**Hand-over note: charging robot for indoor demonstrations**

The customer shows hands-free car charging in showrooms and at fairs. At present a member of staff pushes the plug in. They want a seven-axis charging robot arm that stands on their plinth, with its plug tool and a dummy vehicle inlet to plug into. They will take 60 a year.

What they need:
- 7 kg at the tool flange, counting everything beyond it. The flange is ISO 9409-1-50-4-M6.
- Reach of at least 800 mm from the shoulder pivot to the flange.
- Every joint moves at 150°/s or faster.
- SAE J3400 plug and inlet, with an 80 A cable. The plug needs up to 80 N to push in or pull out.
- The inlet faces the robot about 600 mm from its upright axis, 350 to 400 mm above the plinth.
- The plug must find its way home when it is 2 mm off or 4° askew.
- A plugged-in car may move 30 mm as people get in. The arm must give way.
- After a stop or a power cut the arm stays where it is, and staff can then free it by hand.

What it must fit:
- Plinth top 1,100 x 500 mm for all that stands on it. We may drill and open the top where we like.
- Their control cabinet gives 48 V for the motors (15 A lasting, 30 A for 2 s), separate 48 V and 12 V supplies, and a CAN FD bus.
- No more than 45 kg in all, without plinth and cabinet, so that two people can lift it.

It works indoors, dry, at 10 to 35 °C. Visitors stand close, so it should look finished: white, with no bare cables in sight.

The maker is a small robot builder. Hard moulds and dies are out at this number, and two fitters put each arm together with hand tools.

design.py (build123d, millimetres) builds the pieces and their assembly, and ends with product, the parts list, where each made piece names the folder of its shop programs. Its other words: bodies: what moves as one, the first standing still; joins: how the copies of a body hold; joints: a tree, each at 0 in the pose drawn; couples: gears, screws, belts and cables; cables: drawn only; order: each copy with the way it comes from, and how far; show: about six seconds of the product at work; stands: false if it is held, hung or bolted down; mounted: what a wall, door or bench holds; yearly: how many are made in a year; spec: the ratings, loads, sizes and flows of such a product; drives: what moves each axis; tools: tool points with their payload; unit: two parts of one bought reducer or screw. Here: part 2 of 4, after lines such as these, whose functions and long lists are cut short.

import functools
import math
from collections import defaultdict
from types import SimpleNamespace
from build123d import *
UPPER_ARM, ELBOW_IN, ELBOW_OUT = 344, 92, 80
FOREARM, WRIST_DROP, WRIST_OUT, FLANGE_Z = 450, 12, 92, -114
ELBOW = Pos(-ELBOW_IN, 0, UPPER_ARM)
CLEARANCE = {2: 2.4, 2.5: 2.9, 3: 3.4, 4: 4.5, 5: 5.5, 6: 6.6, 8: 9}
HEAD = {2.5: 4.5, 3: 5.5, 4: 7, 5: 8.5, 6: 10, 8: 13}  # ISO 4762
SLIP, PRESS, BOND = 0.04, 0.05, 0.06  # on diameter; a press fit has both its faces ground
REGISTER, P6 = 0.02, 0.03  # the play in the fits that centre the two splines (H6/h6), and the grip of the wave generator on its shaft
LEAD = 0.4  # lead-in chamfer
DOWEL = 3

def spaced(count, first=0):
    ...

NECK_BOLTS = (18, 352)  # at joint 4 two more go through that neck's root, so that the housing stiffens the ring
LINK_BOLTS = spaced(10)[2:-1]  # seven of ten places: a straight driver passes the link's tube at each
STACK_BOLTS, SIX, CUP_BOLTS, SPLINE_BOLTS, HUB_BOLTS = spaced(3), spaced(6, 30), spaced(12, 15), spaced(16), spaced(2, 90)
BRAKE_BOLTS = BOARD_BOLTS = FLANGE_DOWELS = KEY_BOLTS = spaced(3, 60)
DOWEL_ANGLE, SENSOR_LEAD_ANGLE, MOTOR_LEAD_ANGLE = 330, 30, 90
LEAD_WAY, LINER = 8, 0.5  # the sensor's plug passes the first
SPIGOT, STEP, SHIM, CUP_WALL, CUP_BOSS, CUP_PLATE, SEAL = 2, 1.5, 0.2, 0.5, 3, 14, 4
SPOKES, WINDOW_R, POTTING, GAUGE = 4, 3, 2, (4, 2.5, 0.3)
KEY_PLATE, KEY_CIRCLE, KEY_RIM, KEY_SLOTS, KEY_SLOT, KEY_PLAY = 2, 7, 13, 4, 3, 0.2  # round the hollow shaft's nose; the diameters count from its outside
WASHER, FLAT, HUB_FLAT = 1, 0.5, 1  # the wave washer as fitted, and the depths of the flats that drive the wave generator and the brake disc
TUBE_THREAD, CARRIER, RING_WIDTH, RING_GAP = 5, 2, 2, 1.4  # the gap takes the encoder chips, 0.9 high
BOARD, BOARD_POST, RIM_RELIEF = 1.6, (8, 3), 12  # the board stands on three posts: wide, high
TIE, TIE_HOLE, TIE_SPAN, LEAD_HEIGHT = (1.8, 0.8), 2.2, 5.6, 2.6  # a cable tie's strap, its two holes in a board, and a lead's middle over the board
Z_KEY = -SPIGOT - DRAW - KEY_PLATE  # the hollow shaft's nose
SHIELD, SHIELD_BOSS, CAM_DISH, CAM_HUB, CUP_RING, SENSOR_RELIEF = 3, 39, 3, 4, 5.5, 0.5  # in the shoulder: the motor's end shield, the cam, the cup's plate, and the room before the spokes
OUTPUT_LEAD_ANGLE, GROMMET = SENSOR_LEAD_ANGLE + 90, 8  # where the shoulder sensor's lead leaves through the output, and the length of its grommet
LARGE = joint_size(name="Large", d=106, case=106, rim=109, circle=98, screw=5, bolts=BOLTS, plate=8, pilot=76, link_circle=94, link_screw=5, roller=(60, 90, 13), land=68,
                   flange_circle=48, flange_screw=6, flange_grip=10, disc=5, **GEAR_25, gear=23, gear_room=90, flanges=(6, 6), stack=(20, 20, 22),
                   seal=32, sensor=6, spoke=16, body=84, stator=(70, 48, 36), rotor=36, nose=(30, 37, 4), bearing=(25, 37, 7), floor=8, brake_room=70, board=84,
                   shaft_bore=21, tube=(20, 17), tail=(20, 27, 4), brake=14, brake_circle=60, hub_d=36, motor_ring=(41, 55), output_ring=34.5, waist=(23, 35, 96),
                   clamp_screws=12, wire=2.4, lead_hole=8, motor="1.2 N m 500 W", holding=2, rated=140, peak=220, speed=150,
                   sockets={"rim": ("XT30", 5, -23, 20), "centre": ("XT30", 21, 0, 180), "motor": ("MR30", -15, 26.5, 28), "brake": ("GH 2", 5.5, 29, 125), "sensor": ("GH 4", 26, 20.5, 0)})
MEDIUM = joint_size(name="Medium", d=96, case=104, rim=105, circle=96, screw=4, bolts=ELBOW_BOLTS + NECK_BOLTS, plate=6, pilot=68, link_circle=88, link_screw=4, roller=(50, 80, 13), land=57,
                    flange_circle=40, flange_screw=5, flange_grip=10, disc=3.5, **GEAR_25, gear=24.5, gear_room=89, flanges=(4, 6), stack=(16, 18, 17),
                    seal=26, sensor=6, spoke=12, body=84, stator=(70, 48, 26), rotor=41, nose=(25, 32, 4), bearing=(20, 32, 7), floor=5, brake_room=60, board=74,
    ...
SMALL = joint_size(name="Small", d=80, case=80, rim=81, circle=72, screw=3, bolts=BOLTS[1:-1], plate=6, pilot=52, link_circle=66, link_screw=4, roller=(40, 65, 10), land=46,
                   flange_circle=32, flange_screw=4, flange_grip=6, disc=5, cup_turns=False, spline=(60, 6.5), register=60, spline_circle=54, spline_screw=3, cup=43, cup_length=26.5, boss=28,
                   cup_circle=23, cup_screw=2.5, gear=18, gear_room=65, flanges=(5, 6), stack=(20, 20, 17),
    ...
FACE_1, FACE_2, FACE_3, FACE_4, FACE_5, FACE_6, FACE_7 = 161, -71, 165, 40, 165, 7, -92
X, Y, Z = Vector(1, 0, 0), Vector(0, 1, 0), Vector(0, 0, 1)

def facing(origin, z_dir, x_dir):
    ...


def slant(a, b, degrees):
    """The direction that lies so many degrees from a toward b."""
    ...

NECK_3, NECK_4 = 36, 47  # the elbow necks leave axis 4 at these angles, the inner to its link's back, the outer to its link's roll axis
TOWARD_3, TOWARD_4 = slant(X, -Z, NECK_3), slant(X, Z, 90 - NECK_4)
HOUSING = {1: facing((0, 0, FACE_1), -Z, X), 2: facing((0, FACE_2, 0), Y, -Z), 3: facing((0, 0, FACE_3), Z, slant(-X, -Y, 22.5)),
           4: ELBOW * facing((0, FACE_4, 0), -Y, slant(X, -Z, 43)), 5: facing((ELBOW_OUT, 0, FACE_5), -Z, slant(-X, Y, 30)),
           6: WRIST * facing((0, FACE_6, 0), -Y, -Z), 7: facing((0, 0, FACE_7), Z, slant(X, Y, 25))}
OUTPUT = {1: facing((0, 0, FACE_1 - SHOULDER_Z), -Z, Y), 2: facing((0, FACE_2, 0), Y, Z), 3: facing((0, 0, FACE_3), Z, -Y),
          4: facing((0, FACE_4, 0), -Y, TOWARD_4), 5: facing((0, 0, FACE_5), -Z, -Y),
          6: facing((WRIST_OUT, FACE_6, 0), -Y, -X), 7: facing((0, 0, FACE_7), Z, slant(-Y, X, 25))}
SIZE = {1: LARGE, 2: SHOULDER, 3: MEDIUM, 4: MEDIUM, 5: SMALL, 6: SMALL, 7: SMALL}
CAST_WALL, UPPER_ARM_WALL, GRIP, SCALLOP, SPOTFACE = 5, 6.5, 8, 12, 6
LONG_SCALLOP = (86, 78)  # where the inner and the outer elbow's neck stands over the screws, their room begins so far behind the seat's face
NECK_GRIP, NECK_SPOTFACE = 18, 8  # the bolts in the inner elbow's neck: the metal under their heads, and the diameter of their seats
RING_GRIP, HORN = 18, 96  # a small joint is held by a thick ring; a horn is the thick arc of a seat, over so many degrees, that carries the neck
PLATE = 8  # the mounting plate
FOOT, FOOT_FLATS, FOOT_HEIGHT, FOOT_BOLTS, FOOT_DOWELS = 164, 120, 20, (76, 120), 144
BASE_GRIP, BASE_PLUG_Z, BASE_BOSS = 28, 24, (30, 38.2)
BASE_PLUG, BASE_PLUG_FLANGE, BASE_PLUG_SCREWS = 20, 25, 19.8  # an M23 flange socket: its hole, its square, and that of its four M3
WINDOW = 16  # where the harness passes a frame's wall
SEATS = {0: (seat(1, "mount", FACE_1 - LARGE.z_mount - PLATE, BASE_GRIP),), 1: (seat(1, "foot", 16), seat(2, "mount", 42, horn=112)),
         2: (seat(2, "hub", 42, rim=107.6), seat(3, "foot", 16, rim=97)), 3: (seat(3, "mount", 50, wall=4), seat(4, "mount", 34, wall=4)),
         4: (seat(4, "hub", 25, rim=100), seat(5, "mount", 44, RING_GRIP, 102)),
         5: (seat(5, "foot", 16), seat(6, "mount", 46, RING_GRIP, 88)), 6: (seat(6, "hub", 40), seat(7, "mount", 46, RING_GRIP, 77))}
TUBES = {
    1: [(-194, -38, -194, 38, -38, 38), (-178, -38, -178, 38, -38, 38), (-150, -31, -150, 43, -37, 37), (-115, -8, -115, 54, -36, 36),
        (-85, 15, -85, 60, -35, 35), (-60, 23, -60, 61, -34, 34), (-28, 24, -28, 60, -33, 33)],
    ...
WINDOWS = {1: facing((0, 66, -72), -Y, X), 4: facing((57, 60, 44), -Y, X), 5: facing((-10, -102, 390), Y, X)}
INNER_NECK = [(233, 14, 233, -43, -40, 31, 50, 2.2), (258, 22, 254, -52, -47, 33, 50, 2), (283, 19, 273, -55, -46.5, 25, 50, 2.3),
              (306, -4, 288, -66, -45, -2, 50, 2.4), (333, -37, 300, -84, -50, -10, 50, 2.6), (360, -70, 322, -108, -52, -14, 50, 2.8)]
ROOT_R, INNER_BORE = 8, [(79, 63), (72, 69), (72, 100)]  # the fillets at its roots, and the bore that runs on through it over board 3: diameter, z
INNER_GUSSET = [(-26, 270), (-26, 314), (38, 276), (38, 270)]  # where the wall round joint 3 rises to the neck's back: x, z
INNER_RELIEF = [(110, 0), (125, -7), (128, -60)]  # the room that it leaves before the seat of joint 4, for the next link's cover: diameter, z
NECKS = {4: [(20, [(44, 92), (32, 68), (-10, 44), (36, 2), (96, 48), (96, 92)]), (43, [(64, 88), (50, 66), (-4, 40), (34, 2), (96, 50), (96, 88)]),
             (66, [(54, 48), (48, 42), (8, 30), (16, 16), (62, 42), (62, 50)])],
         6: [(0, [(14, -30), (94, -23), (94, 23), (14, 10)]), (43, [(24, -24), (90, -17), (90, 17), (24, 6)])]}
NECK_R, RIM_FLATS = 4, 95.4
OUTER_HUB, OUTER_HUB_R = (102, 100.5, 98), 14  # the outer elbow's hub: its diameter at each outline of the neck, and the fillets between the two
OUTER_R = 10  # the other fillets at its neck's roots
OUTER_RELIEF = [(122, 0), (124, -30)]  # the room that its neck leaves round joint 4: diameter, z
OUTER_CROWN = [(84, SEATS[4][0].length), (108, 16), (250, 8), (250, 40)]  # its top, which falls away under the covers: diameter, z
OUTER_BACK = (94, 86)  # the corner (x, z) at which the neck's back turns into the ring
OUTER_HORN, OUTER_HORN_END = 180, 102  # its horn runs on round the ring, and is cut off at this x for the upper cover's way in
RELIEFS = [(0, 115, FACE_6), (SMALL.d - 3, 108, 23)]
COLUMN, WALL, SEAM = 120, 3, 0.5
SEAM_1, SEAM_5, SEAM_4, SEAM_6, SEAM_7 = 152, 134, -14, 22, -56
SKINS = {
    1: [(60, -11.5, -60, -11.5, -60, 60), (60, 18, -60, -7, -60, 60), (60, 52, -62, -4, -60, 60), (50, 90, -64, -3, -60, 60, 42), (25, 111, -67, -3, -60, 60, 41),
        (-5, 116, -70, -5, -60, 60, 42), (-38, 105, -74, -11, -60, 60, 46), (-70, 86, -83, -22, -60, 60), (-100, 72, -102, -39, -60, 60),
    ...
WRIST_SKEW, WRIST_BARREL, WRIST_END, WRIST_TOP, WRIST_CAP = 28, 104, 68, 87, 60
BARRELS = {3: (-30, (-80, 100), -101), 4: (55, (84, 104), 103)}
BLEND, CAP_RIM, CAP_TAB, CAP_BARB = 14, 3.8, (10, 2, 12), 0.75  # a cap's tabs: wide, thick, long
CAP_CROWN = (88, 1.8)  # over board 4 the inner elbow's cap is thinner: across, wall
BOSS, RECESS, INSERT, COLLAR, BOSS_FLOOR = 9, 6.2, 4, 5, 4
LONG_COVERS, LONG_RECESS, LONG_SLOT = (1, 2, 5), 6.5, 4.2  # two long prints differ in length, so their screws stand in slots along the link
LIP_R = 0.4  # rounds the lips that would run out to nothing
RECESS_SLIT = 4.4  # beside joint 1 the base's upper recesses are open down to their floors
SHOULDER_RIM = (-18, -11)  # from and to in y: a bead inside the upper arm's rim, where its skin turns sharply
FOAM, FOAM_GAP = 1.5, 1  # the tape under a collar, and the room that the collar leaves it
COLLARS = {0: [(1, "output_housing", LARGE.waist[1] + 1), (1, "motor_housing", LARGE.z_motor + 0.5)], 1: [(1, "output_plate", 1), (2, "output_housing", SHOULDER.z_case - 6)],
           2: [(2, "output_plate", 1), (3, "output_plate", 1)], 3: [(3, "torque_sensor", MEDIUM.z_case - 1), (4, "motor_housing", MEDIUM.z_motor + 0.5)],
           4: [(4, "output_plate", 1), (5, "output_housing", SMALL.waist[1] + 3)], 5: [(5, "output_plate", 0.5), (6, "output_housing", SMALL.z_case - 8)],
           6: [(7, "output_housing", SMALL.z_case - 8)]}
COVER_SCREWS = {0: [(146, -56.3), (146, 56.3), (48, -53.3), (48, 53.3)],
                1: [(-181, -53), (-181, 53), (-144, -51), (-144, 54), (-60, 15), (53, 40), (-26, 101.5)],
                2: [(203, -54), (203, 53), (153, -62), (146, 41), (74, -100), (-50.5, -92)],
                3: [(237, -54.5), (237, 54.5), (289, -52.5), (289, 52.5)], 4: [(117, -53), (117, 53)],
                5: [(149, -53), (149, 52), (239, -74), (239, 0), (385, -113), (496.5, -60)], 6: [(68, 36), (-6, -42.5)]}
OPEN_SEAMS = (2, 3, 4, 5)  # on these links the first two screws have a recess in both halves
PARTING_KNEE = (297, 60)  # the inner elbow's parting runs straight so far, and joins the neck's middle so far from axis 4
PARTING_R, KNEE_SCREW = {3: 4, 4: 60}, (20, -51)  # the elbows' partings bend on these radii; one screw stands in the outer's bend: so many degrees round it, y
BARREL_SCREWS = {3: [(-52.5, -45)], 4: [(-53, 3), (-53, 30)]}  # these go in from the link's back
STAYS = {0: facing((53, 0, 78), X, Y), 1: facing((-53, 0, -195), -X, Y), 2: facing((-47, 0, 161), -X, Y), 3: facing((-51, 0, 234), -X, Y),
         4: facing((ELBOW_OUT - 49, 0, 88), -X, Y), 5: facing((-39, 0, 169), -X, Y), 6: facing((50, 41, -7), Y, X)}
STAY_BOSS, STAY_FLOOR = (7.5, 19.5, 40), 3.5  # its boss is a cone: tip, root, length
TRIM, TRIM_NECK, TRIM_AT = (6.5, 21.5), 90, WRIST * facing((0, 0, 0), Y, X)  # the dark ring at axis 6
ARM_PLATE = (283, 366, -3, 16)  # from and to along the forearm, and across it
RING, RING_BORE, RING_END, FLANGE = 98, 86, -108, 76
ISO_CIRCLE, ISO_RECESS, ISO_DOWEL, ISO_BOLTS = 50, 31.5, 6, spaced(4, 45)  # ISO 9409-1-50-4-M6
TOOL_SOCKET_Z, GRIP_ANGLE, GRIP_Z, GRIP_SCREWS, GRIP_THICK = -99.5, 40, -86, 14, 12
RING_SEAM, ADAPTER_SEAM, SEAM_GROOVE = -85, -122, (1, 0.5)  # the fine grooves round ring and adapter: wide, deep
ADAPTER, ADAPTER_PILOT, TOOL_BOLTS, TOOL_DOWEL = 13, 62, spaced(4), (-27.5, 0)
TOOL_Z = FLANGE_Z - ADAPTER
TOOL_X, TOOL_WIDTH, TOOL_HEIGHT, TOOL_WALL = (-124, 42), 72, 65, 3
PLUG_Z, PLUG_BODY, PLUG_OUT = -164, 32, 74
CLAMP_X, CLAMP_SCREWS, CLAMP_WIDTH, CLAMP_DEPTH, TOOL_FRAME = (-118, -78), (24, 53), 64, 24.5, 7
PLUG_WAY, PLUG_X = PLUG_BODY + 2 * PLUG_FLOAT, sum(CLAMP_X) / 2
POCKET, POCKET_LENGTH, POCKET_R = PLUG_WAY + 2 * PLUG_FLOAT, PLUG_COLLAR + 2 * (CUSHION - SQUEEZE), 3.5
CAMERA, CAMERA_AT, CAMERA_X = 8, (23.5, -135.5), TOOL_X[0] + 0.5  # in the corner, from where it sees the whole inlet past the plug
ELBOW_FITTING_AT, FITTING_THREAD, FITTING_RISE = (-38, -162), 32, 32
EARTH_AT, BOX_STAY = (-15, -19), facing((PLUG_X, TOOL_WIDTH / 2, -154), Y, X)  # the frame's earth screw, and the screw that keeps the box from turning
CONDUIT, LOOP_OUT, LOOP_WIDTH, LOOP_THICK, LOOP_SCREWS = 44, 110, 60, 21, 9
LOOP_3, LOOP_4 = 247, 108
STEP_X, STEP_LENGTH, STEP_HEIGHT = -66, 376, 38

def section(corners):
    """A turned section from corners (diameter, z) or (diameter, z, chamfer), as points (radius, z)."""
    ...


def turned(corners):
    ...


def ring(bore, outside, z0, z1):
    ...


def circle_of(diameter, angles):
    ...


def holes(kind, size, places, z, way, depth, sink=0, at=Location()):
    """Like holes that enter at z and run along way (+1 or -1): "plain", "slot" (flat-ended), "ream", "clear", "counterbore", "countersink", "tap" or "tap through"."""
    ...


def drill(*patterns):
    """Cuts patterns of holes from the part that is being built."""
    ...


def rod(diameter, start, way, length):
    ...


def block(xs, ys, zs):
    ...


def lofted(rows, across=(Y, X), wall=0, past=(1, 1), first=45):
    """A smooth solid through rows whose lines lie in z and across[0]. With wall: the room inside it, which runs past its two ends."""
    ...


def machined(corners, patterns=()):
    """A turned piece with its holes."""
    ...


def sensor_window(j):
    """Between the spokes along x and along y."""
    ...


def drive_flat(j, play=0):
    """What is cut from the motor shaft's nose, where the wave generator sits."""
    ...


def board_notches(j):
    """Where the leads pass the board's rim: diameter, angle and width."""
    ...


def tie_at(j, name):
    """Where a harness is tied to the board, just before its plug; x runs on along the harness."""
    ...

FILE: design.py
def make_drive_board(j):
    with BuildPart() as part:
        with BuildSketch():
            Circle(j.board / 2 - 0.2)
            Circle(j.tube[1] / 2, mode=Mode.SUBTRACT)
            with Locations(*circle_of(j.rear_circle, BOARD_BOLTS)):
                Circle(2.7 / 2, mode=Mode.SUBTRACT)
            with Locations(*(tie_at(j, name) for name in ("rim", "centre", "branch") if name in j.sockets)), GridLocations(0, TIE_SPAN, 1, 2):
                Circle(TIE_HOLE / 2, mode=Mode.SUBTRACT)
            for d, angle, width in board_notches(j):
                with PolarLocations(d / 2 + 10, 1, angle):
                    SlotCenterToCenter(20, width, mode=Mode.SUBTRACT)
        extrude(amount=BOARD)
    return part.part


# ================================================================ the joints' bought pieces
def raceway(d, span, width):
    """The corners of the groove in which the balls or rollers run; it is drawn as a V."""
    depth = 0.08 * span
    return [(d, width / 2 - depth), (d - 2 * depth, width / 2), (d, width / 2 + depth)]


def make_inner_ring(bore, outside, width):
    land = bore + 0.32 * (outside - bore)
    return turned([(bore, 0, 0.3), (land, 0), *raceway(land, outside - bore, width), (land, width), (bore, width, 0.3)])


def make_outer_ring(bore, outside, width):
    """With the balls or rollers and their seals."""
    seal, land = bore + 0.35 * (outside - bore), bore + 0.68 * (outside - bore)
    return turned([(seal, 0.3), (land, 0.3), (land, 0), (outside, 0, 0.3), (outside, width, 0.3), (land, width), (land, width - 0.3), (seal, width - 0.3),
                   *reversed(raceway(seal, outside - bore, width))])


def make_lip_seal(bore, outside):
    return turned([(bore, 0), (bore, 1), (bore + 2, SEAL), (outside, SEAL), (outside, 0), (outside - 2, 0), (outside - 2, SEAL - 1), (bore + 3, SEAL - 1), (bore + 1.5, 0)])


def make_circular_spline(j):
    """The gear's teeth and the cam's oval are not drawn."""
    return machined([(j.cup + 0.2, j.z_spline), (j.spline[0], j.z_spline, 0.3), (j.spline[0], j.z_spline + j.spline[1], 0.3), (j.cup + 0.2, j.z_spline + j.spline[1])],
                    [holes("tap through", j.spline_screw, circle_of(j.spline_circle, SPLINE_BOLTS), j.z_spline, 1, j.spline[1])])


def make_flexspline(j):
    inside, floor = j.cup - 2 * CUP_WALL, j.z_cup - CUP_BOSS
    return machined([(inside, j.z_spline), (j.cup, j.z_spline), (j.cup, floor + CUP_WALL), (j.boss, floor + CUP_WALL), (j.boss, j.z_cup), (j.cup_bore, j.z_cup), (j.cup_bore, floor), (inside, floor)],
                    [holes("clear", j.cup_screw, circle_of(j.cup_circle, CUP_BOLTS), floor, 1, CUP_BOSS)])


def make_wave_generator(j):
    """The cam with its thin bearing, its hub and two tapped holes for a puller; its bore has a flat."""
    hub, outside, front, back = j.nose[0], j.cup - 2 * CUP_WALL - 0.1, j.z_spline + 0.5, j.z_spline + j.spline[1] - 0.5
    with BuildPart() as part:
        add(turned([(0, j.z_nose), (hub, j.z_nose, 0.3), (hub, j.z_spline - STEP), (hub + 2, j.z_spline - STEP), (hub + 2, front), (outside - 10, front), (outside - 10, front + 0.5),
                    (outside - 2, front + 0.5), (outside - 2, front), (outside, front), (outside, back), (outside - 2, back), (outside - 2, back - 0.5), (outside - 10, back - 0.5), (outside - 10, back), (0, back)]))
        add(ring(0, j.bearing[0] - 1, j.z_nose, back) - drive_flat(j, SLIP), mode=Mode.SUBTRACT)
        drill(holes("tap through", 3, circle_of((hub + outside - 8) / 2, HUB_BOLTS), front, 1, back - front))
    return part.part


def make_fixed_spline(j):
    """The shoulder's circular spline, with a pilot for each housing and twelve through holes."""
    bore, pilot = j.cup + 0.2, j.gear_room - REGISTER
    return machined([(bore, j.z_case - SPIGOT), (pilot, j.z_case - SPIGOT, 0.3), (pilot, j.z_case), (j.spline[0], j.z_case, 0.3), (j.spline[0], j.z_motor, 0.3), (pilot, j.z_motor),
                     (pilot, j.z_motor + SPIGOT, 0.3), (bore, j.z_motor + SPIGOT)], [holes("clear", j.screw, circle_of(j.circle, spaced(12)), j.z_case, 1, j.spline[1])])


def make_turning_flexspline(j):
    """The shoulder's cup opens toward the motor."""
    inside, floor = j.cup - 2 * CUP_WALL, j.z_cup + CUP_BOSS
    return machined([(inside, j.z_motor), (j.cup, j.z_motor), (j.cup, floor - CUP_WALL), (j.boss, floor - CUP_WALL), (j.boss, j.z_cup), (j.cup_bore, j.z_cup), (j.cup_bore, floor), (inside, floor)],
                    [holes("clear", j.cup_screw, circle_of(j.cup_circle, CUP_BOLTS), floor, -1, CUP_BOSS)])


def make_dished_wave_generator(j):
    """The shoulder's cam has its hub inside the cup, and is dished over the end shield's boss."""
    (nose, dish), hub, outside, front, back = j.z_cam, j.bearing[0] + 7, j.cup - 2 * CUP_WALL - 0.1, j.z_case + 1, j.z_motor - 1
    with BuildPart() as part:
        add(turned([(0, nose), (hub, nose, 0.3), (hub, front), (outside - 14, front), (outside - 14, front + 0.5), (outside - 2, front + 0.5), (outside - 2, front), (outside, front), (outside, back),
                    (outside - 2, back), (outside - 2, back - 0.5), (outside - 14, back - 0.5), (outside - 14, back), (SHIELD_BOSS + 5, back), (SHIELD_BOSS + 5, dish), (0, dish)]))
        add(ring(0, j.bearing[0] - 1, nose, dish) - drive_flat(j, SLIP), mode=Mode.SUBTRACT)
        drill(holes("tap through", 3, circle_of((hub + outside) / 2, HUB_BOLTS), front, 1, back - front))
    return part.part


def make_lead_grommet():
    """It is slit along one side, goes round the sensor's lead, and is set in sealant."""
    return ring(THIN_LEAD + BOND, LEAD_WAY - BOND, 0, GROMMET)


def make_wave_washer(j):
    """Drawn flat, at its fitted height."""
    return ring(j.nose[1] - 3, j.nose[1] - 0.5, j.z_nose - WASHER, j.z_nose)


def make_gauge_bridge():
    """The four gauges on the spokes and their terminal are drawn as one foil."""
    with BuildPart() as part:
        Box(*GAUGE, align=(Align.CENTER, Align.CENTER, Align.MIN))
    return part.part


def make_window_seal(j):
    """Soft resin, poured into a window of the torque sensor: it keeps the grease from the motor, and carries no torque."""
    with BuildPart() as part:
        extrude(Pos(0, 0, j.z_gauges - j.sensor) * sensor_window(j), POTTING, dir=Z)
    return part.part


def make_friction_shim(j):
    return machined([(j.cup_bore, j.z_shim), (j.boss - 0.2, j.z_shim), (j.boss - 0.2, j.z_shim + SHIM), (j.cup_bore, j.z_shim + SHIM)],
                    [holes("clear", j.cup_screw, circle_of(j.cup_circle, CUP_BOLTS), j.z_shim, 1, SHIM)])


def make_stator(j):
    """The stack, with the winding heads at its ends."""
    (outside, bore, length), z = j.stator, j.z_stator
    return turned([(bore + 2, z), (outside - BOND, z), (outside - BOND, z + length - 4), (outside - 6, z + length - 4), (outside - 6, z + length, 1), (bore + 2, z + length),
                   (bore + 2, z + length - 4), (bore, z + length - 4), (bore, z + 3), (bore + 2, z + 3)])


def make_rotor(j):
    return ring(j.rotor + BOND, j.stator[1] - 1, j.z_stator + 2.5, j.z_stator + j.stator[2] - 3.5)


def make_brake(j):
    """Coil, springs, armature and pressure plate, round the room for the disc."""
    bore, room, z = j.hub_d + 1.5, j.brake_circle - 6, j.z_brake
    return machined([(bore, z), (j.brake_room - 1, z), (j.brake_room - 1, z + j.brake), (bore, z + j.brake), (bore, z + 4.1), (room, z + 4.1), (room, z + 1.9), (bore, z + 1.9)],
                    [holes("counterbore", 3, circle_of(j.brake_circle, BRAKE_BOLTS), z + j.brake, -1, j.brake, 3.5),
                     holes("slot", j.lead_hole, circle_of(j.brake_room, [MOTOR_LEAD_ANGLE]), z, 1, j.brake)])


def make_brake_disc(j):
    with BuildPart() as part:
        with BuildSketch(Plane.XY.offset(j.z_brake + 2)):
            Circle(j.hub_d / 2 + 0.05)
            Rectangle(j.hub_d - 2 * HUB_FLAT + 0.1, j.d, mode=Mode.INTERSECT)
        socket = extrude(amount=2, mode=Mode.PRIVATE)
        add(ring(0, j.brake_circle - 7, j.z_brake + 2, j.z_brake + 4))
        add(socket, mode=Mode.SUBTRACT)
    return part.part


def make_cable_liner(j):
    """The harness twists in this tube, clear of the metal."""
    return ring(j.tube[1] - 2 * LINER, j.tube[1] - BOND, Z_KEY, j.z_rings + RING_WIDTH)


def make_cable_bush(hole, length):
    return turned([(hole - 2, 0, 0.3), (hole - BOND, 0, 0.3), (hole - BOND, length, 0.3), (hole - 2, length, 0.3)])


def make_motor_ring(j):
    """Both rings have two tracks of fine poles, one pair more on the outer; their field dies away within two millimetres."""
    return ring(*j.motor_ring, 0, RING_WIDTH)


def make_output_ring(j):
    return ring(j.tube[0] + BOND, j.output_ring, 0, RING_WIDTH)


def make_cable_tie(lead_d):
    """Round a lead that runs along x, and through the board under it."""
    (width, thick), top = TIE, BOARD + LEAD_HEIGHT + lead_d / 2
    with BuildPart() as part:
        with BuildSketch(Plane.YZ):
            with Locations((0, top / 2)):
                RectangleRounded(TIE_SPAN + thick, top + 2 * thick, thick)
                Rectangle(TIE_SPAN - thick, top, mode=Mode.SUBTRACT)
        extrude(amount=width / 2, both=True)
        add(block((-1.5, 1.5), ((TIE_SPAN - thick) / 2, TIE_SPAN / 2 + 2), (top - 2, top + thick)))
    return part.part


# ================================================================ fasteners
def hex_socket(across, z, depth):
    with BuildSketch(Plane.XY.offset(z)) as socket:
        RegularPolygon(across / 2, 6, major_radius=False)
    extrude(socket.sketch, depth, dir=-Z, mode=Mode.SUBTRACT)


def make_cap_screw(d, length):
    with BuildPart() as part:
        add(turned([(0, -length), (d, -length, 0.12 * d), (d, 0), (HEAD[d], 0), (HEAD[d], d, 0.1 * d), (0, d)]))
        hex_socket({2.5: 2, 3: 2.5, 4: 3, 5: 4, 6: 5, 8: 6}[d], d, 0.55 * d)
    return part.part


def make_countersunk_screw(d, length):
    with BuildPart() as part:
        add(turned([(0, -length), (d, -length, 0.1 * d), (d, -0.62 * d), (2.24 * d, 0), (0, 0)]))
        hex_socket({2: 1.3, 3: 2, 4: 2.5, 5: 3, 8: 5}[d], 0, 0.44 * d)
    return part.part


def make_dowel(d, length):
    return turned([(0, 0), (d, 0, 0.1 * d), (d, length, 0.1 * d), (0, length)])


def make_insert():
    return ring(3, INSERT, -4, 0)


# ================================================================ cast frames
def barrel(s):
    """A seat's outside: its faces slope, so that a casting leaves the sand upright or lying."""
    rim = s.rim
    if s.kind == "foot":
        return turned([(0, 0), (rim, 0), (rim - 0.6, s.grip + 1.5), (s.bore + 4, s.grip + 6), (0, s.grip + 7)])
    if s.grip == RING_GRIP:
        outside = max(rim - 0.3, s.horn - 8)
        return turned([(0, 0), (rim, 0), (rim, 1), (outside, s.grip / 2), (outside - 0.4, s.grip + 1), (s.bore - 8, s.grip + 2.5), (0, s.grip + 2.5)])
    return turned([(0, 0), (rim, 0), (rim - 0.6, s.grip + 1.5), (s.barrel + 1.6, s.grip + 6), (s.barrel, s.length - 1.5), (s.bore - 8, s.length + 1), (0, s.length + 1)])


def rounded(corners, radii):
    """A turned solid whose outline runs from the axis to the axis, with these radii at its corners."""
    with BuildPart() as part:
        with BuildSketch(Plane.XZ):
            with BuildLine():
                FilletPolyline(*section(corners), radius=radii)
                Line(*section([corners[-1], corners[0]]))
            make_face()
        revolve(axis=Axis.Z)
    return part.part


def round_barrel(s, ahead):
    """A barrel with round corners, drawn out so far before its face."""
    corners = [(0, -ahead), (s.rim + 0.06 * ahead, -ahead), (s.rim - 0.6, s.grip + 1.5), (s.barrel + 1.6, s.grip + 6), (s.barrel, s.length - 0.5), (0, s.length + 3)]
    return s.at * Rot(0, 0, 180) * rounded(corners, (0, 2, ROOT_R + 1, 2.5))


def inner_elbow_body():
    """The neck runs into both barrels with fillets; the relief then cuts back that of joint 4 to its face. A gusset backs the neck beside the bore of joint 3."""
    with BuildPart() as part:
        add([round_barrel(SEATS[3][0], 0), round_barrel(SEATS[3][1], 30)])
        add(lofted(INNER_NECK, (X, Y), first=180))
        fillet(part.edges(Select.NEW), ROOT_R)
        with BuildSketch(Plane.XZ):
            Polygon(*INNER_GUSSET, align=None)
        add(extrude(amount=COLUMN / 2, taper=1.5, mode=Mode.PRIVATE) & SEATS[3][0].at * ring(0, SEATS[3][0].barrel - 0.4, 0, INNER_BORE[-1][1]))
        add(SEATS[3][1].at * rounded([(0, 0), *INNER_RELIEF, (0, INNER_RELIEF[-1][1])], (6, ROOT_R, 0)), mode=Mode.SUBTRACT)
        add([block((-40, 40), (side * RIM_FLATS / 2, side * 60), (FACE_3, FACE_3 + MEDIUM.z_mount + 16)) for side in (-1, 1)], mode=Mode.SUBTRACT)  # for the covers' bosses
    return part.part

def outer_elbow_body():
    """Hub and neck have one outline; the neck runs out with fillets into the hub's face and into the ring of joint 5."""
    hub, mount = SEATS[4]
    with BuildPart() as part:
        add(tapered(NECKS[4], OUTER_HUB))
        add(hub.at * rounded([(0, 0), *OUTER_RELIEF, (0, OUTER_RELIEF[-1][1])], (OUTER_R, 0)), mode=Mode.SUBTRACT)
        add(hub.at * rounded([(0, hub.length), *OUTER_CROWN, (0, OUTER_CROWN[-1][1])], (OUTER_R, 2 * OUTER_R, 0, 0)), mode=Mode.SUBTRACT)
        add(mount.at * horn(mount, OUTER_HORN))
        with BuildSketch(Plane.XZ):
            with Locations(OUTER_BACK):
                RectangleRounded(COLUMN, COLUMN, OUTER_R, align=(Align.MIN, Align.MAX))
            with Locations((OUTER_HORN_END, OUTER_BACK[1])):
                Rectangle(COLUMN, COLUMN, align=(Align.MIN, Align.CENTER))
        extrude(amount=-COLUMN / 2, taper=-1.5, mode=Mode.SUBTRACT)
        add(mount.at * barrel(mount))
    return part.part


def horn(s, arc=HORN):
    with BuildPart() as part:
        with BuildSketch(Plane.XZ.rotated((0, 0, -HORN / 2))):
            Polygon(*section([(s.bore - 10, 2), (s.j.d - 5, 2), (s.horn, 12), (s.horn - 2, s.length - 2), (s.bore - 10, s.length + 2)]), align=None)
        revolve(axis=Axis.Z, revolution_arc=arc)
    return part.part


def tapered(sections, hubs=()):
    """A solid between outlines (x, z) with round corners, each at its height y; with hubs, each runs with fillets into a circle of that diameter."""
    with BuildPart() as part:
        for k, (y, corners) in enumerate(sections):
            with BuildSketch(Plane.XZ.offset(-y)) as outline:
                Polygon(*corners, align=None)
                fillet(outline.vertices(), NECK_R)
                if hubs:
                    with Locations(Rot(0, 0, 90 - NECK_4)):
                        Circle(hubs[k] / 2)
                    fillet(outline.vertices().sort_by_distance(Vector())[:2], OUTER_HUB_R)
        loft(ruled=True)
    return part.part


def reliefs():
    return [facing(X * WRIST_OUT + Y * y, -Y * math.copysign(1, y), X) * ring(bore, d, 0, abs(y) + 10) for bore, d, y in RELIEFS]


def base_foot():
    with BuildPart() as part:
        add(turned([(0, PLATE), (FOOT, PLATE), (FOOT - 1, FOOT_HEIGHT), (LARGE.body, FOOT_HEIGHT + 9), (0, FOOT_HEIGHT + 9)]))
        with BuildSketch(Plane.YZ.offset(LARGE.body / 2 - 2)):  # the boss for the supply socket
            with Locations((0, BASE_BOSS[1])):
                RectangleRounded(BASE_BOSS[0], BASE_BOSS[1] - PLATE - 2, 6, align=(Align.CENTER, Align.MAX))
        extrude(amount=22, taper=1.5)
        Box(FOOT_FLATS, 2 * FOOT, FOOT, mode=Mode.INTERSECT)
    return part.part


@functools.cache
def frame_body(number):
    """A frame's outside, before its seats are cut. Only the elbows' necks, which are stressed most, have their roots filleted."""
    if number == 3:
        return inner_elbow_body()
    if number == 4:
        return outer_elbow_body()
    with BuildPart() as part:
        if number in TUBES:
            add(lofted(TUBES[number]))
        elif number in NECKS:
            add(tapered(NECKS[number]))
            add(reliefs(), mode=Mode.SUBTRACT)
        else:
            add(base_foot())
        for s in SEATS[number]:
            add(s.at * barrel(s))
            if s.horn:
                add(s.at * horn(s))
        if number == 0:
            split(bisect_by=Plane.XY.offset(PLATE))
    return part.part


@functools.cache
def frame_room(number):
    """What is hollow between the seats: cored in the castings, bored in the inner elbow."""
    if number == 3:
        return [SEATS[3][0].at * turned([(0, INNER_BORE[0][1]), *INNER_BORE, (0, INNER_BORE[-1][1])])]
    return [lofted(TUBES[number], wall=UPPER_ARM_WALL if number == 2 else CAST_WALL, past=(5, 5))] if number in TUBES else []


def seat_depth(s):
    """How deep a seat is bored, or cored: a mount takes the whole motor end of its joint."""
    if s is SEATS[3][0]:
        return INNER_BORE[0][1]
    return {"mount": max(s.length + 2, s.j.z_board + 8 - s.j.z_mount), "hub": s.length + 2, "foot": 6}[s.kind]


def neck_holes(s):
    """The bolts through the inner elbow's neck, and the seats of their heads."""
    spots, back = circle_of(s.circle, NECK_BOLTS), s.length + 3
    return [holes("clear", s.screw, spots, 0, 1, NECK_GRIP, at=s.at), holes("slot", NECK_SPOTFACE, spots, back, -1, back - NECK_GRIP, at=s.at)] if s is SEATS[3][1] else []


def seat_holes(s):
    """The bolts and the dowel."""
    return [holes("clear", s.screw, circle_of(s.circle, s.bolts), 0, 1, s.grip, at=s.at), holes("ream", DOWEL + SLIP, circle_of(s.circle, [s.dowel]), 0, 1, 5, at=s.at), *neck_holes(s)]


def scallops(s):
    """Room for the screws' heads, cut from behind; the one through the outer elbow's neck lies open to the bore."""
    back = LONG_SCALLOP[0] if s is SEATS[3][0] else LONG_SCALLOP[1] if s is SEATS[4][1] else s.length + 3
    return holes("slot", SCALLOP, circle_of(s.circle if s is SEATS[4][1] else s.scallops, s.bolts), back, -1, back - s.grip, at=s.at)


def window(number):
    return [holes("slot", WINDOW, [(0, 0)], 0, 1, 28 if number in TUBES else 41, at=WINDOWS[number])] if number in WINDOWS else []


def stay_holes(number):
    return [holes("slot", SCALLOP, [(0, 0)], 3, -1, 3, at=STAYS[number]), holes("tap", 3, [(0, 0)], 2, -1, 9.5, at=STAYS[number])]


def frame(number):
    with BuildPart() as part:
        add(frame_body(number))
        for room in frame_room(number):
            add(room, mode=Mode.SUBTRACT)
        for s in SEATS[number]:
            mouth = [(s.bore + 2 * LEAD, 0), (s.bore, LEAD)] if s.kind == "mount" else [(s.j.pilot + 2 * LEAD, 0), (s.j.pilot, LEAD), (s.j.pilot, SPIGOT + 0.5), (s.bore, SPIGOT + 0.5)]
            add(s.at * turned([(0, 0), *mouth, (s.bore, seat_depth(s)), (0, seat_depth(s))]), mode=Mode.SUBTRACT)
            if s.kind == "foot":  # faced behind, for the screw heads
                add(s.at * ring(s.collar, s.rim + 3, s.grip, s.grip + SPOTFACE), mode=Mode.SUBTRACT)
            else:
                drill(scallops(s))
            drill(*seat_holes(s))
        drill(*window(number), *stay_holes(number))
    return part.part


FOOT_PLACES = [(x * FOOT_BOLTS[0] / 2, y * FOOT_BOLTS[1] / 2) for x in (-1, 1) for y in (-1, 1)]
FOOT_DOWEL_PLACES, FOOT_DOWEL_DEPTH, FOOT_SLOT = circle_of(FOOT_DOWELS, (90, 270)), 8, 8  # a round hole and a slot
BASE_SOCKET = facing((FOOT_FLATS / 2, 0, BASE_PLUG_Z), X, Y)
BASE_SOCKET_PLACES = [(x * BASE_PLUG_SCREWS / 2, y * BASE_PLUG_SCREWS / 2) for x in (-1, 1) for y in (-1, 1)]


def foot_holes():
    return [holes("clear", 8, FOOT_PLACES, PLATE, 1, FOOT_HEIGHT - PLATE), holes("slot", 16, FOOT_PLACES, FOOT_HEIGHT + 6, -1, 6),
            holes("ream", 6 + SLIP, FOOT_DOWEL_PLACES[:1], PLATE, 1, FOOT_DOWEL_DEPTH),
            holes("plain", BASE_PLUG, [(0, 0)], 0, -1, 20, at=BASE_SOCKET), holes("tap", 3, BASE_SOCKET_PLACES, 0, -1, 6.5, at=BASE_SOCKET)]


def foot_slot():
    """It points at the first dowel, so that the second only keeps the base from turning."""
    with BuildSketch(Plane.XY.offset(PLATE)) as face:
        with Locations(FOOT_DOWEL_PLACES[1]):
            SlotOverall(FOOT_SLOT, 6 + SLIP, rotation=90)
    return face.sketch


def make_base():
    with BuildPart() as part:
        add(frame(0))
        drill(*foot_holes())
        extrude(foot_slot(), FOOT_DOWEL_DEPTH, dir=Z, mode=Mode.SUBTRACT)
    return part.part


def make_shoulder_frame():
    return frame(1)


def make_upper_arm_frame():
    return frame(2)


def make_inner_elbow_frame():
    return frame(3)


def make_outer_elbow_frame():
    return frame(4)


def make_forearm_frame():
    return frame(5)


def make_wrist_frame():
    return frame(6)


# ================================================================ covers
WRIST_ACROSS = (slant(X, Y, WRIST_SKEW), slant(Y, -X, WRIST_SKEW))
WRIST_UP = slant(Z, -WRIST_ACROSS[0], 6)
WRIST_CROWN = facing((0, 0, WRIST_TOP), WRIST_UP, WRIST_ACROSS[1])
ELBOW_AT = {3: ELBOW * facing((0, 0, 0), TOWARD_3, Y.cross(TOWARD_3)), 4: facing((0, 0, 0), TOWARD_4, Y.cross(TOWARD_4))}  # z runs along the neck


def elbow_barrel(number, wall):
    """The barrel round axis 4, with its crease and crowned end."""
    begin, (crease, crease_d), crown = BARRELS[number]
    side, r = math.copysign(1, crown), COLUMN / 2 - wall
    corner, tip = (crease_d / 2 - wall, crease - side * wall / 2), (3, crown - side * wall)
    with BuildPart() as part:
        with BuildSketch(Plane.ZY):
            with BuildLine():
                Polyline((-tip[0], tip[1]), (0, tip[1]), (0, -80 * side), (-r, -80 * side), (-r, begin))
                TangentArc((-r, begin), (-corner[0], corner[1]), tangent=(0, side))
                TangentArc((-tip[0], tip[1]), (-corner[0], corner[1]), tangent=(-1, 0))
            make_face()
        revolve(axis=Axis.Y)
        if not wall:
            fillet(part.edges().filter_by(GeomType.CIRCLE).filter_by(lambda e: abs(e.radius - corner[0]) < 0.01), 12)
    return ELBOW_AT[number] * Rot(0, 15, 0) * part.part


def cap_seat(number):
    """Where an elbow cap lies on the crease, with z into the barrel; and the diameter of its opening."""
    _, (crease, crease_d), _ = BARRELS[number]
    return ELBOW_AT[number] * facing(Y * crease, -Y * math.copysign(1, crease), Z), crease_d - 2 * CAP_RIM


def at_tabs(corners, width):
    """Four strips of a turned section, where an elbow cap has its tabs."""
    strip = turned(corners) & block((0, COLUMN), (-width / 2, width / 2), (-20, 20))
    return [Rot(0, 0, a) * strip for a in spaced(4, 45)]


@functools.cache
def skin(number, wall=0):
    """A link's outer shape; with wall, the room inside it."""
    with BuildPart() as part:
        if number == 0:
            add(ring(0, COLUMN - 2 * wall, STEP_HEIGHT + SEAM - wall, SEAM_1 - SEAM + wall))
        elif number in BARRELS:
            add(elbow_barrel(number, wall))
            add(lofted(SKINS[number], (X, Y), wall, first=(190, 170)[number - 3]))
            if not wall:
                fillet(part.edges(Select.NEW), BLEND)
        elif number == 6:
            crown = WRIST_CROWN.position
            top = (crown.Z - 3.4 - 0.1, -33, crown.Z + 3.5, 33, -33, 33)
            add(lofted([*SKINS[6], top], WRIST_ACROSS, wall, (1, -WALL)))
            with BuildPart(Plane((WRIST_OUT, SEAM_6 - wall, 0), x_dir=-X, z_dir=Y)) as end:
                Cylinder(WRIST_BARREL / 2 - wall, WRIST_END - SEAM_6, align=(Align.CENTER, Align.CENTER, Align.MIN))
                fillet(end.edges().sort_by(Axis.Y)[-1], 24 - wall)
        else:
            add(lofted(SKINS[number], wall=wall))
    return part.part


def swept_room(number):
    """Where the neighbouring link's barrel turns under this link's neck."""
    if number == 6:
        return rod(WRIST_BARREL + 3, (WRIST_OUT, SEAM_6, 0), -Y, 100)
    side = 1 if number == 3 else -1
    return ELBOW_AT[number] * rod(COLUMN + 3, Y * (SEAM_4 - side * SEAM / 2), Y * side, 100)


def parting_x(number, z):
    """The forearm's parting follows its middle."""
    return -WRIST_DROP * min(max((z - SEAM_5) / (FOREARM - 52 - SEAM_5), 0), 1) if number == 5 else ELBOW_OUT if number == 4 else 0


def knee_screw():
    """Square to the outer elbow's parting, in its bend."""
    (angle, y), r = KNEE_SCREW, PARTING_R[4]
    corner, way = TOWARD_4 * (ELBOW_OUT / TOWARD_4.X), slant(X, -Z, angle)
    return facing(corner + Vector(-r, y, r * math.tan(math.radians(NECK_4 / 2))) + way * r, way, Y)


def cover_screws(number):
    """Where the halves meet at each screw, with z toward its head; and whether that lies in the screwed half."""
    if number == 6:
        return [(facing((x, 0, z), -Y, X), True) for z, x in COVER_SCREWS[6]]
    way = -X if number in (4, 5) else X
    places = [(facing((parting_x(number, z), y, z), way, Y), True) for z, y in COVER_SCREWS[number]] + [(knee_screw(), False)] * (number == 4)
    return places + [(ELBOW_AT[number] * facing((0, y, z), -way, Y), number == 3) for z, y in BARREL_SCREWS.get(number, [])]


def screwed_half(number):
    """All that lies on the side from which the screws of COVER_SCREWS go in."""
    if number == 6:
        return block((-200, 200), (-200, 0), (-200, 200))
    with BuildPart() as part:
        with BuildSketch(Plane.XZ):
            with BuildLine():
                if number in BARRELS:
                    toward, x, axis = (TOWARD_3, 0, ELBOW.position) if number == 3 else (TOWARD_4, ELBOW_OUT, Vector())
                    bends = [Z * PARTING_KNEE[0], axis + toward * PARTING_KNEE[1]] if number == 3 else [axis + toward * ((x - axis.X) / toward.X)]
                    end, far = axis - toward * 120, 200 if number == 3 else 150
                    FilletPolyline((x, far), *((p.X, p.Z) for p in (*bends, end)), radius=PARTING_R[number])
                    Polyline((x, far), *([(150, far), (150, 500), (end.X, 500)] if number == 3 else [(-150, far), (-150, end.Z)]), (end.X, end.Z))
                else:
                    side = -100 if number == 5 else 100
                    Polyline(*((parting_x(number, z), z) for z in ((100, SEAM_5, FOREARM - 52, 600) if number == 5 else (-300, 600))), (side, 600), (side, -300 if number != 5 else 100), close=True)
            make_face()
        extrude(amount=200, both=True)
    return part.part


def collar_seats(number):
    """Where each of a link's collars begins, and the diameter that it sits on; the forearm's third lies in the trim ring's groove."""
    seats = [(OUTPUT[n] * Pos(0, 0, z), SIZE[n].d) if piece == "output_plate" else (HOUSING[n] * Pos(0, 0, z), SIZE[n].case) for n, piece, z in COLLARS[number]]
    return seats + [(TRIM_AT * Pos(0, 0, TRIM[0] - COLLAR - 1), TRIM_NECK)] * (number == 5)


def collars(number):
    """Ribs that close on foam tape and squeeze it by a third, which takes up the print's tolerance."""
    def collar(k, short=False, outside=150):
        at, d = collar_seats(number)[k]
        rib = ring(d + 2 * FOAM_GAP, outside, 0, COLLAR)
        return at * (rib & block((-80, 12), (-80, 80), (-1, COLLAR + 1)) if short else rib)

    return {0: lambda: [collar(0), collar(1)],
            1: lambda: [collar(0), collar(1, True)],
            2: lambda: [collar(0, True), *(collar(1) - block((-23, 23), (-90, 90), (150, 180))).solids()],
            3: lambda: [*(collar(0) & block((-80, 80), (-36, 36), (200, 240))).solids(), collar(1, True)],
            4: lambda: [collar(0, True), collar(1) & block((15, 145), (-70, 70), (100, 140))],
            5: lambda: [collar(0), collar(1, True), collar(2, outside=120)],
            6: lambda: [collar(0) & block((-70, 36), (-70, 70), (-70, 0))]}[number]()


def make_collar_tape(d):
    """Drawn at its free thickness."""
    return ring(d + BOND, d + 2 * FOAM, 0, COLLAR)


LOOP_AT = {3: facing((0, 0, LOOP_3), Z, X), 4: facing((ELBOW_OUT, 0, LOOP_4), Z, X)}


def loop_screws():
    """The two screws that place a loop's saddle, where they enter the cover."""
    return [facing(slant(X, Y, a) * (COLUMN / 2), slant(X, Y, a), Z) for a in (-LOOP_SCREWS, LOOP_SCREWS)]


@functools.cache
def cover_room(number):
    """The room inside a link's covers, less their ribs and bosses."""
    with BuildPart() as room:
        add(skin(number, WALL))
        for rib in collars(number):
            add(rib, mode=Mode.SUBTRACT)
        for at, _ in cover_screws(number):
            add(at * rod(BOSS, Z * -45, Z, 90), mode=Mode.SUBTRACT)
        for at in loop_screws() if number in LOOP_AT else []:
            add(LOOP_AT[number] * at * rod(BOSS, Z * -7, Z, 10), mode=Mode.SUBTRACT)
        if number == 0:  # the upper bosses are cut back to clear joint 1
            add([HOUSING[1] * ring(0, LARGE.d + 0.6, LARGE.plate, LARGE.waist[0])])
        if number == 2:
            add(facing((0, 0, 0), Y, Z) * ring(COLUMN - 2 * WALL - 2, 2 * COLUMN, *SHOULDER_RIM) & block((-30, 30), (-30, 0), (0, 70)), mode=Mode.SUBTRACT)
        add(STAYS[number] * Solid.make_cone(STAY_BOSS[0] / 2, STAY_BOSS[1] / 2, STAY_BOSS[2]), mode=Mode.SUBTRACT)
        if number in BARRELS:  # ledges for the cap's barbs
            seat_at, opening = cap_seat(number)
            add([seat_at * ledge for ledge in at_tabs([(opening - 2, -1), (COLUMN, -1), (COLUMN, CAP_TAB[2]), (opening - 2, CAP_TAB[2])], CAP_TAB[0] + 4)], mode=Mode.SUBTRACT)
    return room.part


def edges_round(part, axis, diameter):
    """The curved edges in which the last round cut meets the skin."""
    def on_cut(point):
        return abs((point - axis.position).cross(axis.direction).length - diameter / 2) < 0.02

    return part.edges(Select.LAST).filter_by(GeomType.BSPLINE).filter_by(lambda e: on_cut(e.start_point()) and on_cut(e @ 0.3) and on_cut(e @ 0.7))


def cover(number, screwed):
    """The half with the screw recesses, or the one with the inserts."""
    recess = LONG_RECESS if number in LONG_COVERS else RECESS
    with BuildPart() as part:
        add(skin(number))
        if number in (*BARRELS, 6):
            add(swept_room(number), mode=Mode.SUBTRACT)
        if number in BARRELS:
            fillet(edges_round(part, Axis(ELBOW_AT[number].position, Y), COLUMN + 3).filter_by(lambda e: e.length > WALL), LIP_R)
        add(screwed_half(number), mode=Mode.INTERSECT if screwed else Mode.SUBTRACT)
        add(cover_room(number), mode=Mode.SUBTRACT)
        if number in BARRELS:
            seat_at, opening = cap_seat(number)
            add(seat_at * turned([(0, -30), (COLUMN, -30), (COLUMN, 0), (opening + 1.6, 0), (opening, 0.8), (opening, CAP_TAB[2] + 1), (0, CAP_TAB[2] + 1)]), mode=Mode.SUBTRACT)
        if number == 6:
            add(WRIST_CROWN * rod(WRIST_CAP - 10, Z * -6, Z, 10), mode=Mode.SUBTRACT)
        add(STAYS[number] * turned([(0, -1), (CLEARANCE[3], -1), (CLEARANCE[3], STAY_FLOOR), (RECESS, STAY_FLOOR), (RECESS, 60), (0, 60)]), mode=Mode.SUBTRACT)
        for k, (at, half) in enumerate(cover_screws(number)):
            wall = [(CLEARANCE[3], -1), (CLEARANCE[3], BOSS_FLOOR), (recess, BOSS_FLOOR), (recess, 60)] if half == screwed else [(INSERT, 1), (INSERT, -4), (CLEARANCE[3], -4), (CLEARANCE[3], -5.5)]
            if half != screwed and number in OPEN_SEAMS and k < 2:
                wall += [(recess, -5.5), (recess, -60)]
            add(at * turned([(0, wall[0][1]), *wall, (0, wall[-1][1])]), mode=Mode.SUBTRACT)
            if screwed and number == 0 and k < 2:
                with BuildSketch(Plane(at * facing(Z * (BOSS_FLOOR + 0.2), X, Z))):
                    SlotOverall(BOSS + RECESS_SLIT, RECESS_SLIT, align=(Align.MIN, Align.CENTER))
                extrude(amount=RECESS, both=True, mode=Mode.SUBTRACT)
            elif mouth := edges_round(part, Axis(at), recess):
                fillet(mouth, LIP_R)
            if half == screwed and number in LONG_COVERS:
                with BuildSketch(Plane(at).offset(-1)):
                    SlotOverall(LONG_SLOT, CLEARANCE[3], rotation=90)
                extrude(amount=BOSS_FLOOR + 2, mode=Mode.SUBTRACT)
        if (number, screwed) in ((3, True), (4, False)):
            for at in loop_screws():
                add(LOOP_AT[number] * at * turned([(0, 2), (RECESS, 2), (RECESS, -0.5), (INSERT, -0.5), (INSERT, -4.5), (CLEARANCE[3], -4.5), (CLEARANCE[3], -6), (0, -6)]), mode=Mode.SUBTRACT)
    return part.part


def make_base_back_cover():
    return cover(0, True)


def make_base_front_cover():
    return cover(0, False)


def make_shoulder_back_cover():
    return cover(1, True)


def make_shoulder_front_cover():
    return cover(1, False)


def make_upper_arm_back_cover():
    return cover(2, True)


def make_upper_arm_front_cover():
    return cover(2, False)


def make_inner_elbow_back_cover():
    return cover(3, True)


def make_inner_elbow_front_cover():
    return cover(3, False)


def make_outer_elbow_lower_cover():
    return cover(4, True)


def make_outer_elbow_upper_cover():
    return cover(4, False)


def elbow_cap(number):
    """The barrel's crown snaps on last; under it lie the screws and the harness of joint 4."""
    (seat_at, opening), (width, thick, length) = cap_seat(number), CAP_TAB
    outside = opening - 0.1
    with BuildPart() as part:
        add(elbow_barrel(number, 0))
        add(seat_at * rod(COLUMN, Z * -30, Z, 30), mode=Mode.INTERSECT)
        add(elbow_barrel(number, WALL), mode=Mode.SUBTRACT)
        if number == 3:
            add(elbow_barrel(number, CAP_CROWN[1]) & seat_at * rod(CAP_CROWN[0], Z * -30, Z, 30), mode=Mode.SUBTRACT)
        add([seat_at * tab for tab in at_tabs([(outside - 2 * thick, -2), (outside, -2), (outside, length + 0.1), (opening + 2 * CAP_BARB, length + 0.1), (opening + 2 * CAP_BARB, length + 0.6),
                                               (outside - 0.6, length + 3), (outside - 2 * thick, length + 3)], width)])
    return part.part


def make_inner_elbow_cap():
    return elbow_cap(3)


def make_outer_elbow_cap():
    return elbow_cap(4)


def make_forearm_lower_cover():
    return cover(5, True)


def make_forearm_upper_cover():
    return cover(5, False)


def make_wrist_inner_cover():
    return cover(6, True)


def make_wrist_outer_cover():
    return cover(6, False)


def make_wrist_cap():
    """A groove in its stem takes the rims of the wrist covers."""
    stem = WRIST_CAP - 10.4
    with BuildPart() as part:
        add(turned([(0, -1), (stem - 5, -1), (stem - 5, -5.4), (stem + 3, -5.4), (stem + 3, -3.4), (stem, -3.4), (stem, 0.2), (WRIST_CAP, 0.2), (WRIST_CAP, 2.5), (0, 2.5)]))
        fillet(part.edges().group_by(Axis.Z)[-1], 1.5)
    return part.part


def trim_ring():
    """It slips over the housing of joint 6, and the forearm covers close in its groove."""
    y0, y1 = TRIM
    return [(SMALL.d + 0.1, y0 - 13, LEAD), (TRIM_NECK + 3, y0 - 13, LEAD), (TRIM_NECK + 3, y0 - 6.2), (TRIM_NECK, y0 - 6.2), (TRIM_NECK, y0), (WRIST_BARREL - 1, y0, LEAD), (WRIST_BARREL - 1, y1, LEAD),
            (WRIST_BARREL - 7, y1, LEAD), (WRIST_BARREL - 7, y0 + 3), (RING_BORE, y0 + 3), (RING_BORE, y0 - 7), (SMALL.d + 0.1, y0 - 7)], []


def make_trim_ring():
    return machined(*trim_ring())


def make_arm_plate():
    z0, z1, x0, x1 = ARM_PLATE
    with BuildPart() as part:
        with BuildSketch(Plane.XZ.offset(78)):
            with Locations(((x0 + x1) / 2 - 2, (z0 + z1) / 2)):
                RectangleRounded(x1 - x0 + 2, z1 - z0, 4, rotation=3)
        extrude(amount=60)
        add(lofted(SKINS[5], wall=-0.9), mode=Mode.INTERSECT)
        add(lofted(SKINS[5], wall=-0.1), mode=Mode.SUBTRACT)
    return part.part


# ================================================================ wrist ring and tool
GRIP_AT = Rot(0, 0, GRIP_ANGLE) * Pos(0, 0, GRIP_Z)
GRIP_FLAT = RING / 2 - 0.8
GRIP_FACE = GRIP_AT * facing((GRIP_FLAT, 0, 0), X, Z)
GRIP_PLACES = [(-GRIP_SCREWS / 2, 0), (GRIP_SCREWS / 2, 0)]
TOOL_SOCKET = facing((0, -GRIP_FLAT, TOOL_SOCKET_Z), -Y, X)
RING_FLATS = [(GRIP_FACE, 44), (TOOL_SOCKET * Rot(0, 0, 90), 18)]
FLANGE_SEAT = OUTPUT[7] * Rot(180, 0, 0)


def seam_groove(d, z):
    """The corners of a fine groove, for a section that runs downward."""
    width, depth = SEAM_GROOVE
    return [(d, z + width / 2), (d - 2 * depth, z + width / 2), (d - 2 * depth, z - width / 2), (d, z - width / 2)]

def wrist_ring():
    j, floor, top = SMALL, FACE_7 - SPIGOT - 0.5, SEAM_7 - SEAM
    deep = FACE_7 - FLANGE_Z
    recess, recess_floor = j.tube[0] + KEY_RIM + 2, FACE_7 + Z_KEY - 0.8
    return ([(16, recess_floor, 1), (recess, recess_floor), (recess, floor), (j.pilot, floor), (j.pilot, FACE_7, LEAD), (RING_BORE, FACE_7), (RING_BORE, top, LEAD), (RING - 1, top, 0.8), (RING - 1, top - 8), (RING, top - 8),
             *seam_groove(RING, RING_SEAM), (RING, RING_END, 2), (FLANGE, RING_END), (FLANGE, FLANGE_Z, LEAD), (ISO_RECESS, FLANGE_Z, LEAD), (ISO_RECESS, FLANGE_Z + 6), (16, FLANGE_Z + 6)],
            [holes("counterbore", j.link_screw, circle_of(j.link_circle, LINK_BOLTS), deep, -1, deep, deep - 14, at=FLANGE_SEAT),
             holes("tap", 6, circle_of(ISO_CIRCLE, ISO_BOLTS), FLANGE_Z, 1, 10), holes("ream", ISO_DOWEL, circle_of(ISO_CIRCLE, [0]), FLANGE_Z, 1, 6),
             holes("ream", DOWEL + SLIP, circle_of(j.link_circle, [0]), deep, -1, deep, at=FLANGE_SEAT)])


def wrist_side_holes():
    return [holes("tap", 3, GRIP_PLACES, 0, -1, 6.5, at=GRIP_FACE), holes("tap", 10, [(0, 0)], 0, -1, 7, at=TOOL_SOCKET), holes("plain", 7.5, [(0, 0)], 0, -1, GRIP_FLAT - 6, at=TOOL_SOCKET)]


def make_wrist_ring():
    with BuildPart() as part:
        add(machined(*wrist_ring()))
        for face, span in RING_FLATS:
            add(face * block((-span / 2, span / 2), (-12, 12), (0, 5)), mode=Mode.SUBTRACT)
        drill(*wrist_side_holes())
    return part.part


def grip_outline():
    """The loop on the wrist ring, from its foot outward."""
    with BuildSketch() as face:
        Polygon((0, -21), (39, -16), (39, 11), (0, 21), align=None)
        fillet(face.vertices().group_by(Axis.X)[-1], 9)
        with BuildSketch(mode=Mode.SUBTRACT) as window:
            Polygon((10, -16), (34, -12.5), (34, 8), (10, 14), align=None)
            fillet(window.vertices(), 4.5)
    return face.sketch


def grip_holes(at=facing((0, 0, 0), X, Y)):
    return holes("counterbore", 3, GRIP_PLACES, 40, -1, 40, 34, at=at)


def make_grip_loop():
    with BuildPart() as part:
        extrude(grip_outline(), GRIP_THICK / 2, both=True)
        drill(grip_holes())
    return part.part


def tool_adapter():
    end = TOOL_Z - TOOL_WALL
    return ([(12, FLANGE_Z + 4, LEAD), (ISO_RECESS - SLIP, FLANGE_Z + 4, LEAD), (ISO_RECESS - SLIP, FLANGE_Z), (FLANGE, FLANGE_Z, 0.8), *seam_groove(FLANGE, ADAPTER_SEAM),
             (FLANGE, TOOL_Z, 0.8), (ADAPTER_PILOT + 2, TOOL_Z), (ADAPTER_PILOT + 2, end, LEAD), (20, end), (20, end - 2, LEAD), (12, end - 2, LEAD)],
            [holes("counterbore", 6, circle_of(ISO_CIRCLE, ISO_BOLTS), end, 1, FLANGE_Z - end, FLANGE_Z - end - 8),
             holes("tap", 5, circle_of(ISO_CIRCLE - 8, TOOL_BOLTS), end, 1, 8.5), holes("ream", ISO_DOWEL + SLIP, circle_of(ISO_CIRCLE, [0]), FLANGE_Z, -1, 4.5),
             holes("ream", 4, [TOOL_DOWEL], end, 1, 9)])


def make_tool_adapter():
    return machined(*tool_adapter())


FRAME_Z = TOOL_Z - TOOL_WALL
FRAME_X = (CLAMP_X[0], 28)
CLAMP_PLACES = [(PLUG_X + x * CLAMP_SCREWS[0] / 2, y * CLAMP_SCREWS[1] / 2) for x in (-1, 1) for y in (-1, 1)]


def tool_frame_holes():
    under = FRAME_Z - TOOL_FRAME
    return [holes("clear", 5, circle_of(ISO_CIRCLE - 8, TOOL_BOLTS), under, 1, TOOL_FRAME), holes("ream", 20 + SLIP, [(0, 0)], under, 1, TOOL_FRAME),
            holes("tap", 4, CLAMP_PLACES, PLUG_Z, 1, 11), holes("tap through", 6, [EARTH_AT], under, 1, TOOL_FRAME), holes("ream", 4 + REGISTER, [TOOL_DOWEL], under, 1, TOOL_FRAME),
            holes("slot", CAMERA + 0.1, [CAMERA_AT], CLAMP_X[0], 1, CLAMP_X[1] - CLAMP_X[0] + 8, at=facing((0, 0, 0), X, Y))]


def box_stay_hole():
    return holes("tap through", 4, [(0, 0)], (CLAMP_WIDTH - TOOL_WIDTH) / 2, -1, (CLAMP_WIDTH - POCKET) / 2, at=BOX_STAY)


def clamp_holes():
    return [holes("counterbore", 4, CLAMP_PLACES, PLUG_Z - CLAMP_DEPTH, 1, CLAMP_DEPTH, 12.5)]


def pocket_outline():
    with BuildSketch(Plane.XY.offset(PLUG_Z)) as face:
        with Locations((PLUG_X, 0)):
            RectangleRounded(POCKET_LENGTH, POCKET, POCKET_R)
    return face.sketch


def plug_room():
    """The pocket for the cushions, and the way through its end walls, which stop the shank when the rubber has given its travel."""
    with BuildPart() as part:
        extrude(pocket_outline(), POCKET / 2, both=True)
        add(rod(PLUG_WAY, (TOOL_X[0], 0, PLUG_Z), X, 60))
    return part.part


def make_tool_frame():
    """Reaches forward from the adapter, and ends in the upper half of the plug's mount."""
    with BuildPart() as part:
        with BuildSketch(Plane.XY.offset(FRAME_Z)):
            with Locations((sum(FRAME_X) / 2, 0)):
                RectangleRounded(FRAME_X[1] - FRAME_X[0], CLAMP_WIDTH, 4)
            with Locations(*((CLAMP_X[1] + 26, side * CLAMP_WIDTH / 2) for side in (-1, 1))):
                SlotOverall(50, 22, mode=Mode.SUBTRACT)  # a waist, for the lid's bosses
        extrude(amount=PLUG_Z - FRAME_Z)
        add([block((CLAMP_X[1], 40), (-40, 40), (FRAME_Z - TOOL_FRAME, PLUG_Z - 1)), plug_room()], mode=Mode.SUBTRACT)
        drill(*tool_frame_holes(), box_stay_hole())
    return part.part


def make_plug_clamp():
    with BuildPart() as part:
        with BuildSketch(Plane.XY.offset(PLUG_Z)):
            with Locations((PLUG_X, 0)):
                RectangleRounded(CLAMP_X[1] - CLAMP_X[0], CLAMP_WIDTH, 4)
        extrude(amount=-CLAMP_DEPTH)
        add(plug_room(), mode=Mode.SUBTRACT)
        drill(*clamp_holes())
    return part.part


def hollow_box(xs, width, zs, radius, wall, open_end):
    """A printed box with round edges, open at its lower (-1) or upper (1) end."""
    with BuildPart() as part:
        with BuildSketch(Plane.XY.offset(zs[0])):
            with Locations((sum(xs) / 2, 0)):
                RectangleRounded(xs[1] - xs[0], width, radius)
        extrude(amount=zs[1] - zs[0])
        fillet(part.edges().group_by(Axis.Z)[-1 if open_end < 0 else 0], radius * 0.7)
        with BuildSketch(Plane.XY.offset(zs[0] + wall * open_end)):
            with Locations((sum(xs) / 2, 0)):
                RectangleRounded(xs[1] - xs[0] - 2 * wall, width - 2 * wall, max(radius - wall, 1))
        extrude(amount=zs[1] - zs[0], mode=Mode.SUBTRACT)
    return part.part


LID_Z, STAY_GRIP = TOOL_Z - TOOL_HEIGHT, (TOOL_WIDTH - CLAMP_WIDTH) / 2 - 0.05
TOOL_FITTING = facing((ELBOW_FITTING_AT[0], TOOL_WIDTH / 2, ELBOW_FITTING_AT[1]), Y, slant(X, Z, FITTING_RISE))


def box_stay_screw():
    return holes("countersink", 4, [(0, 0)], 0, -1, STAY_GRIP, at=BOX_STAY)
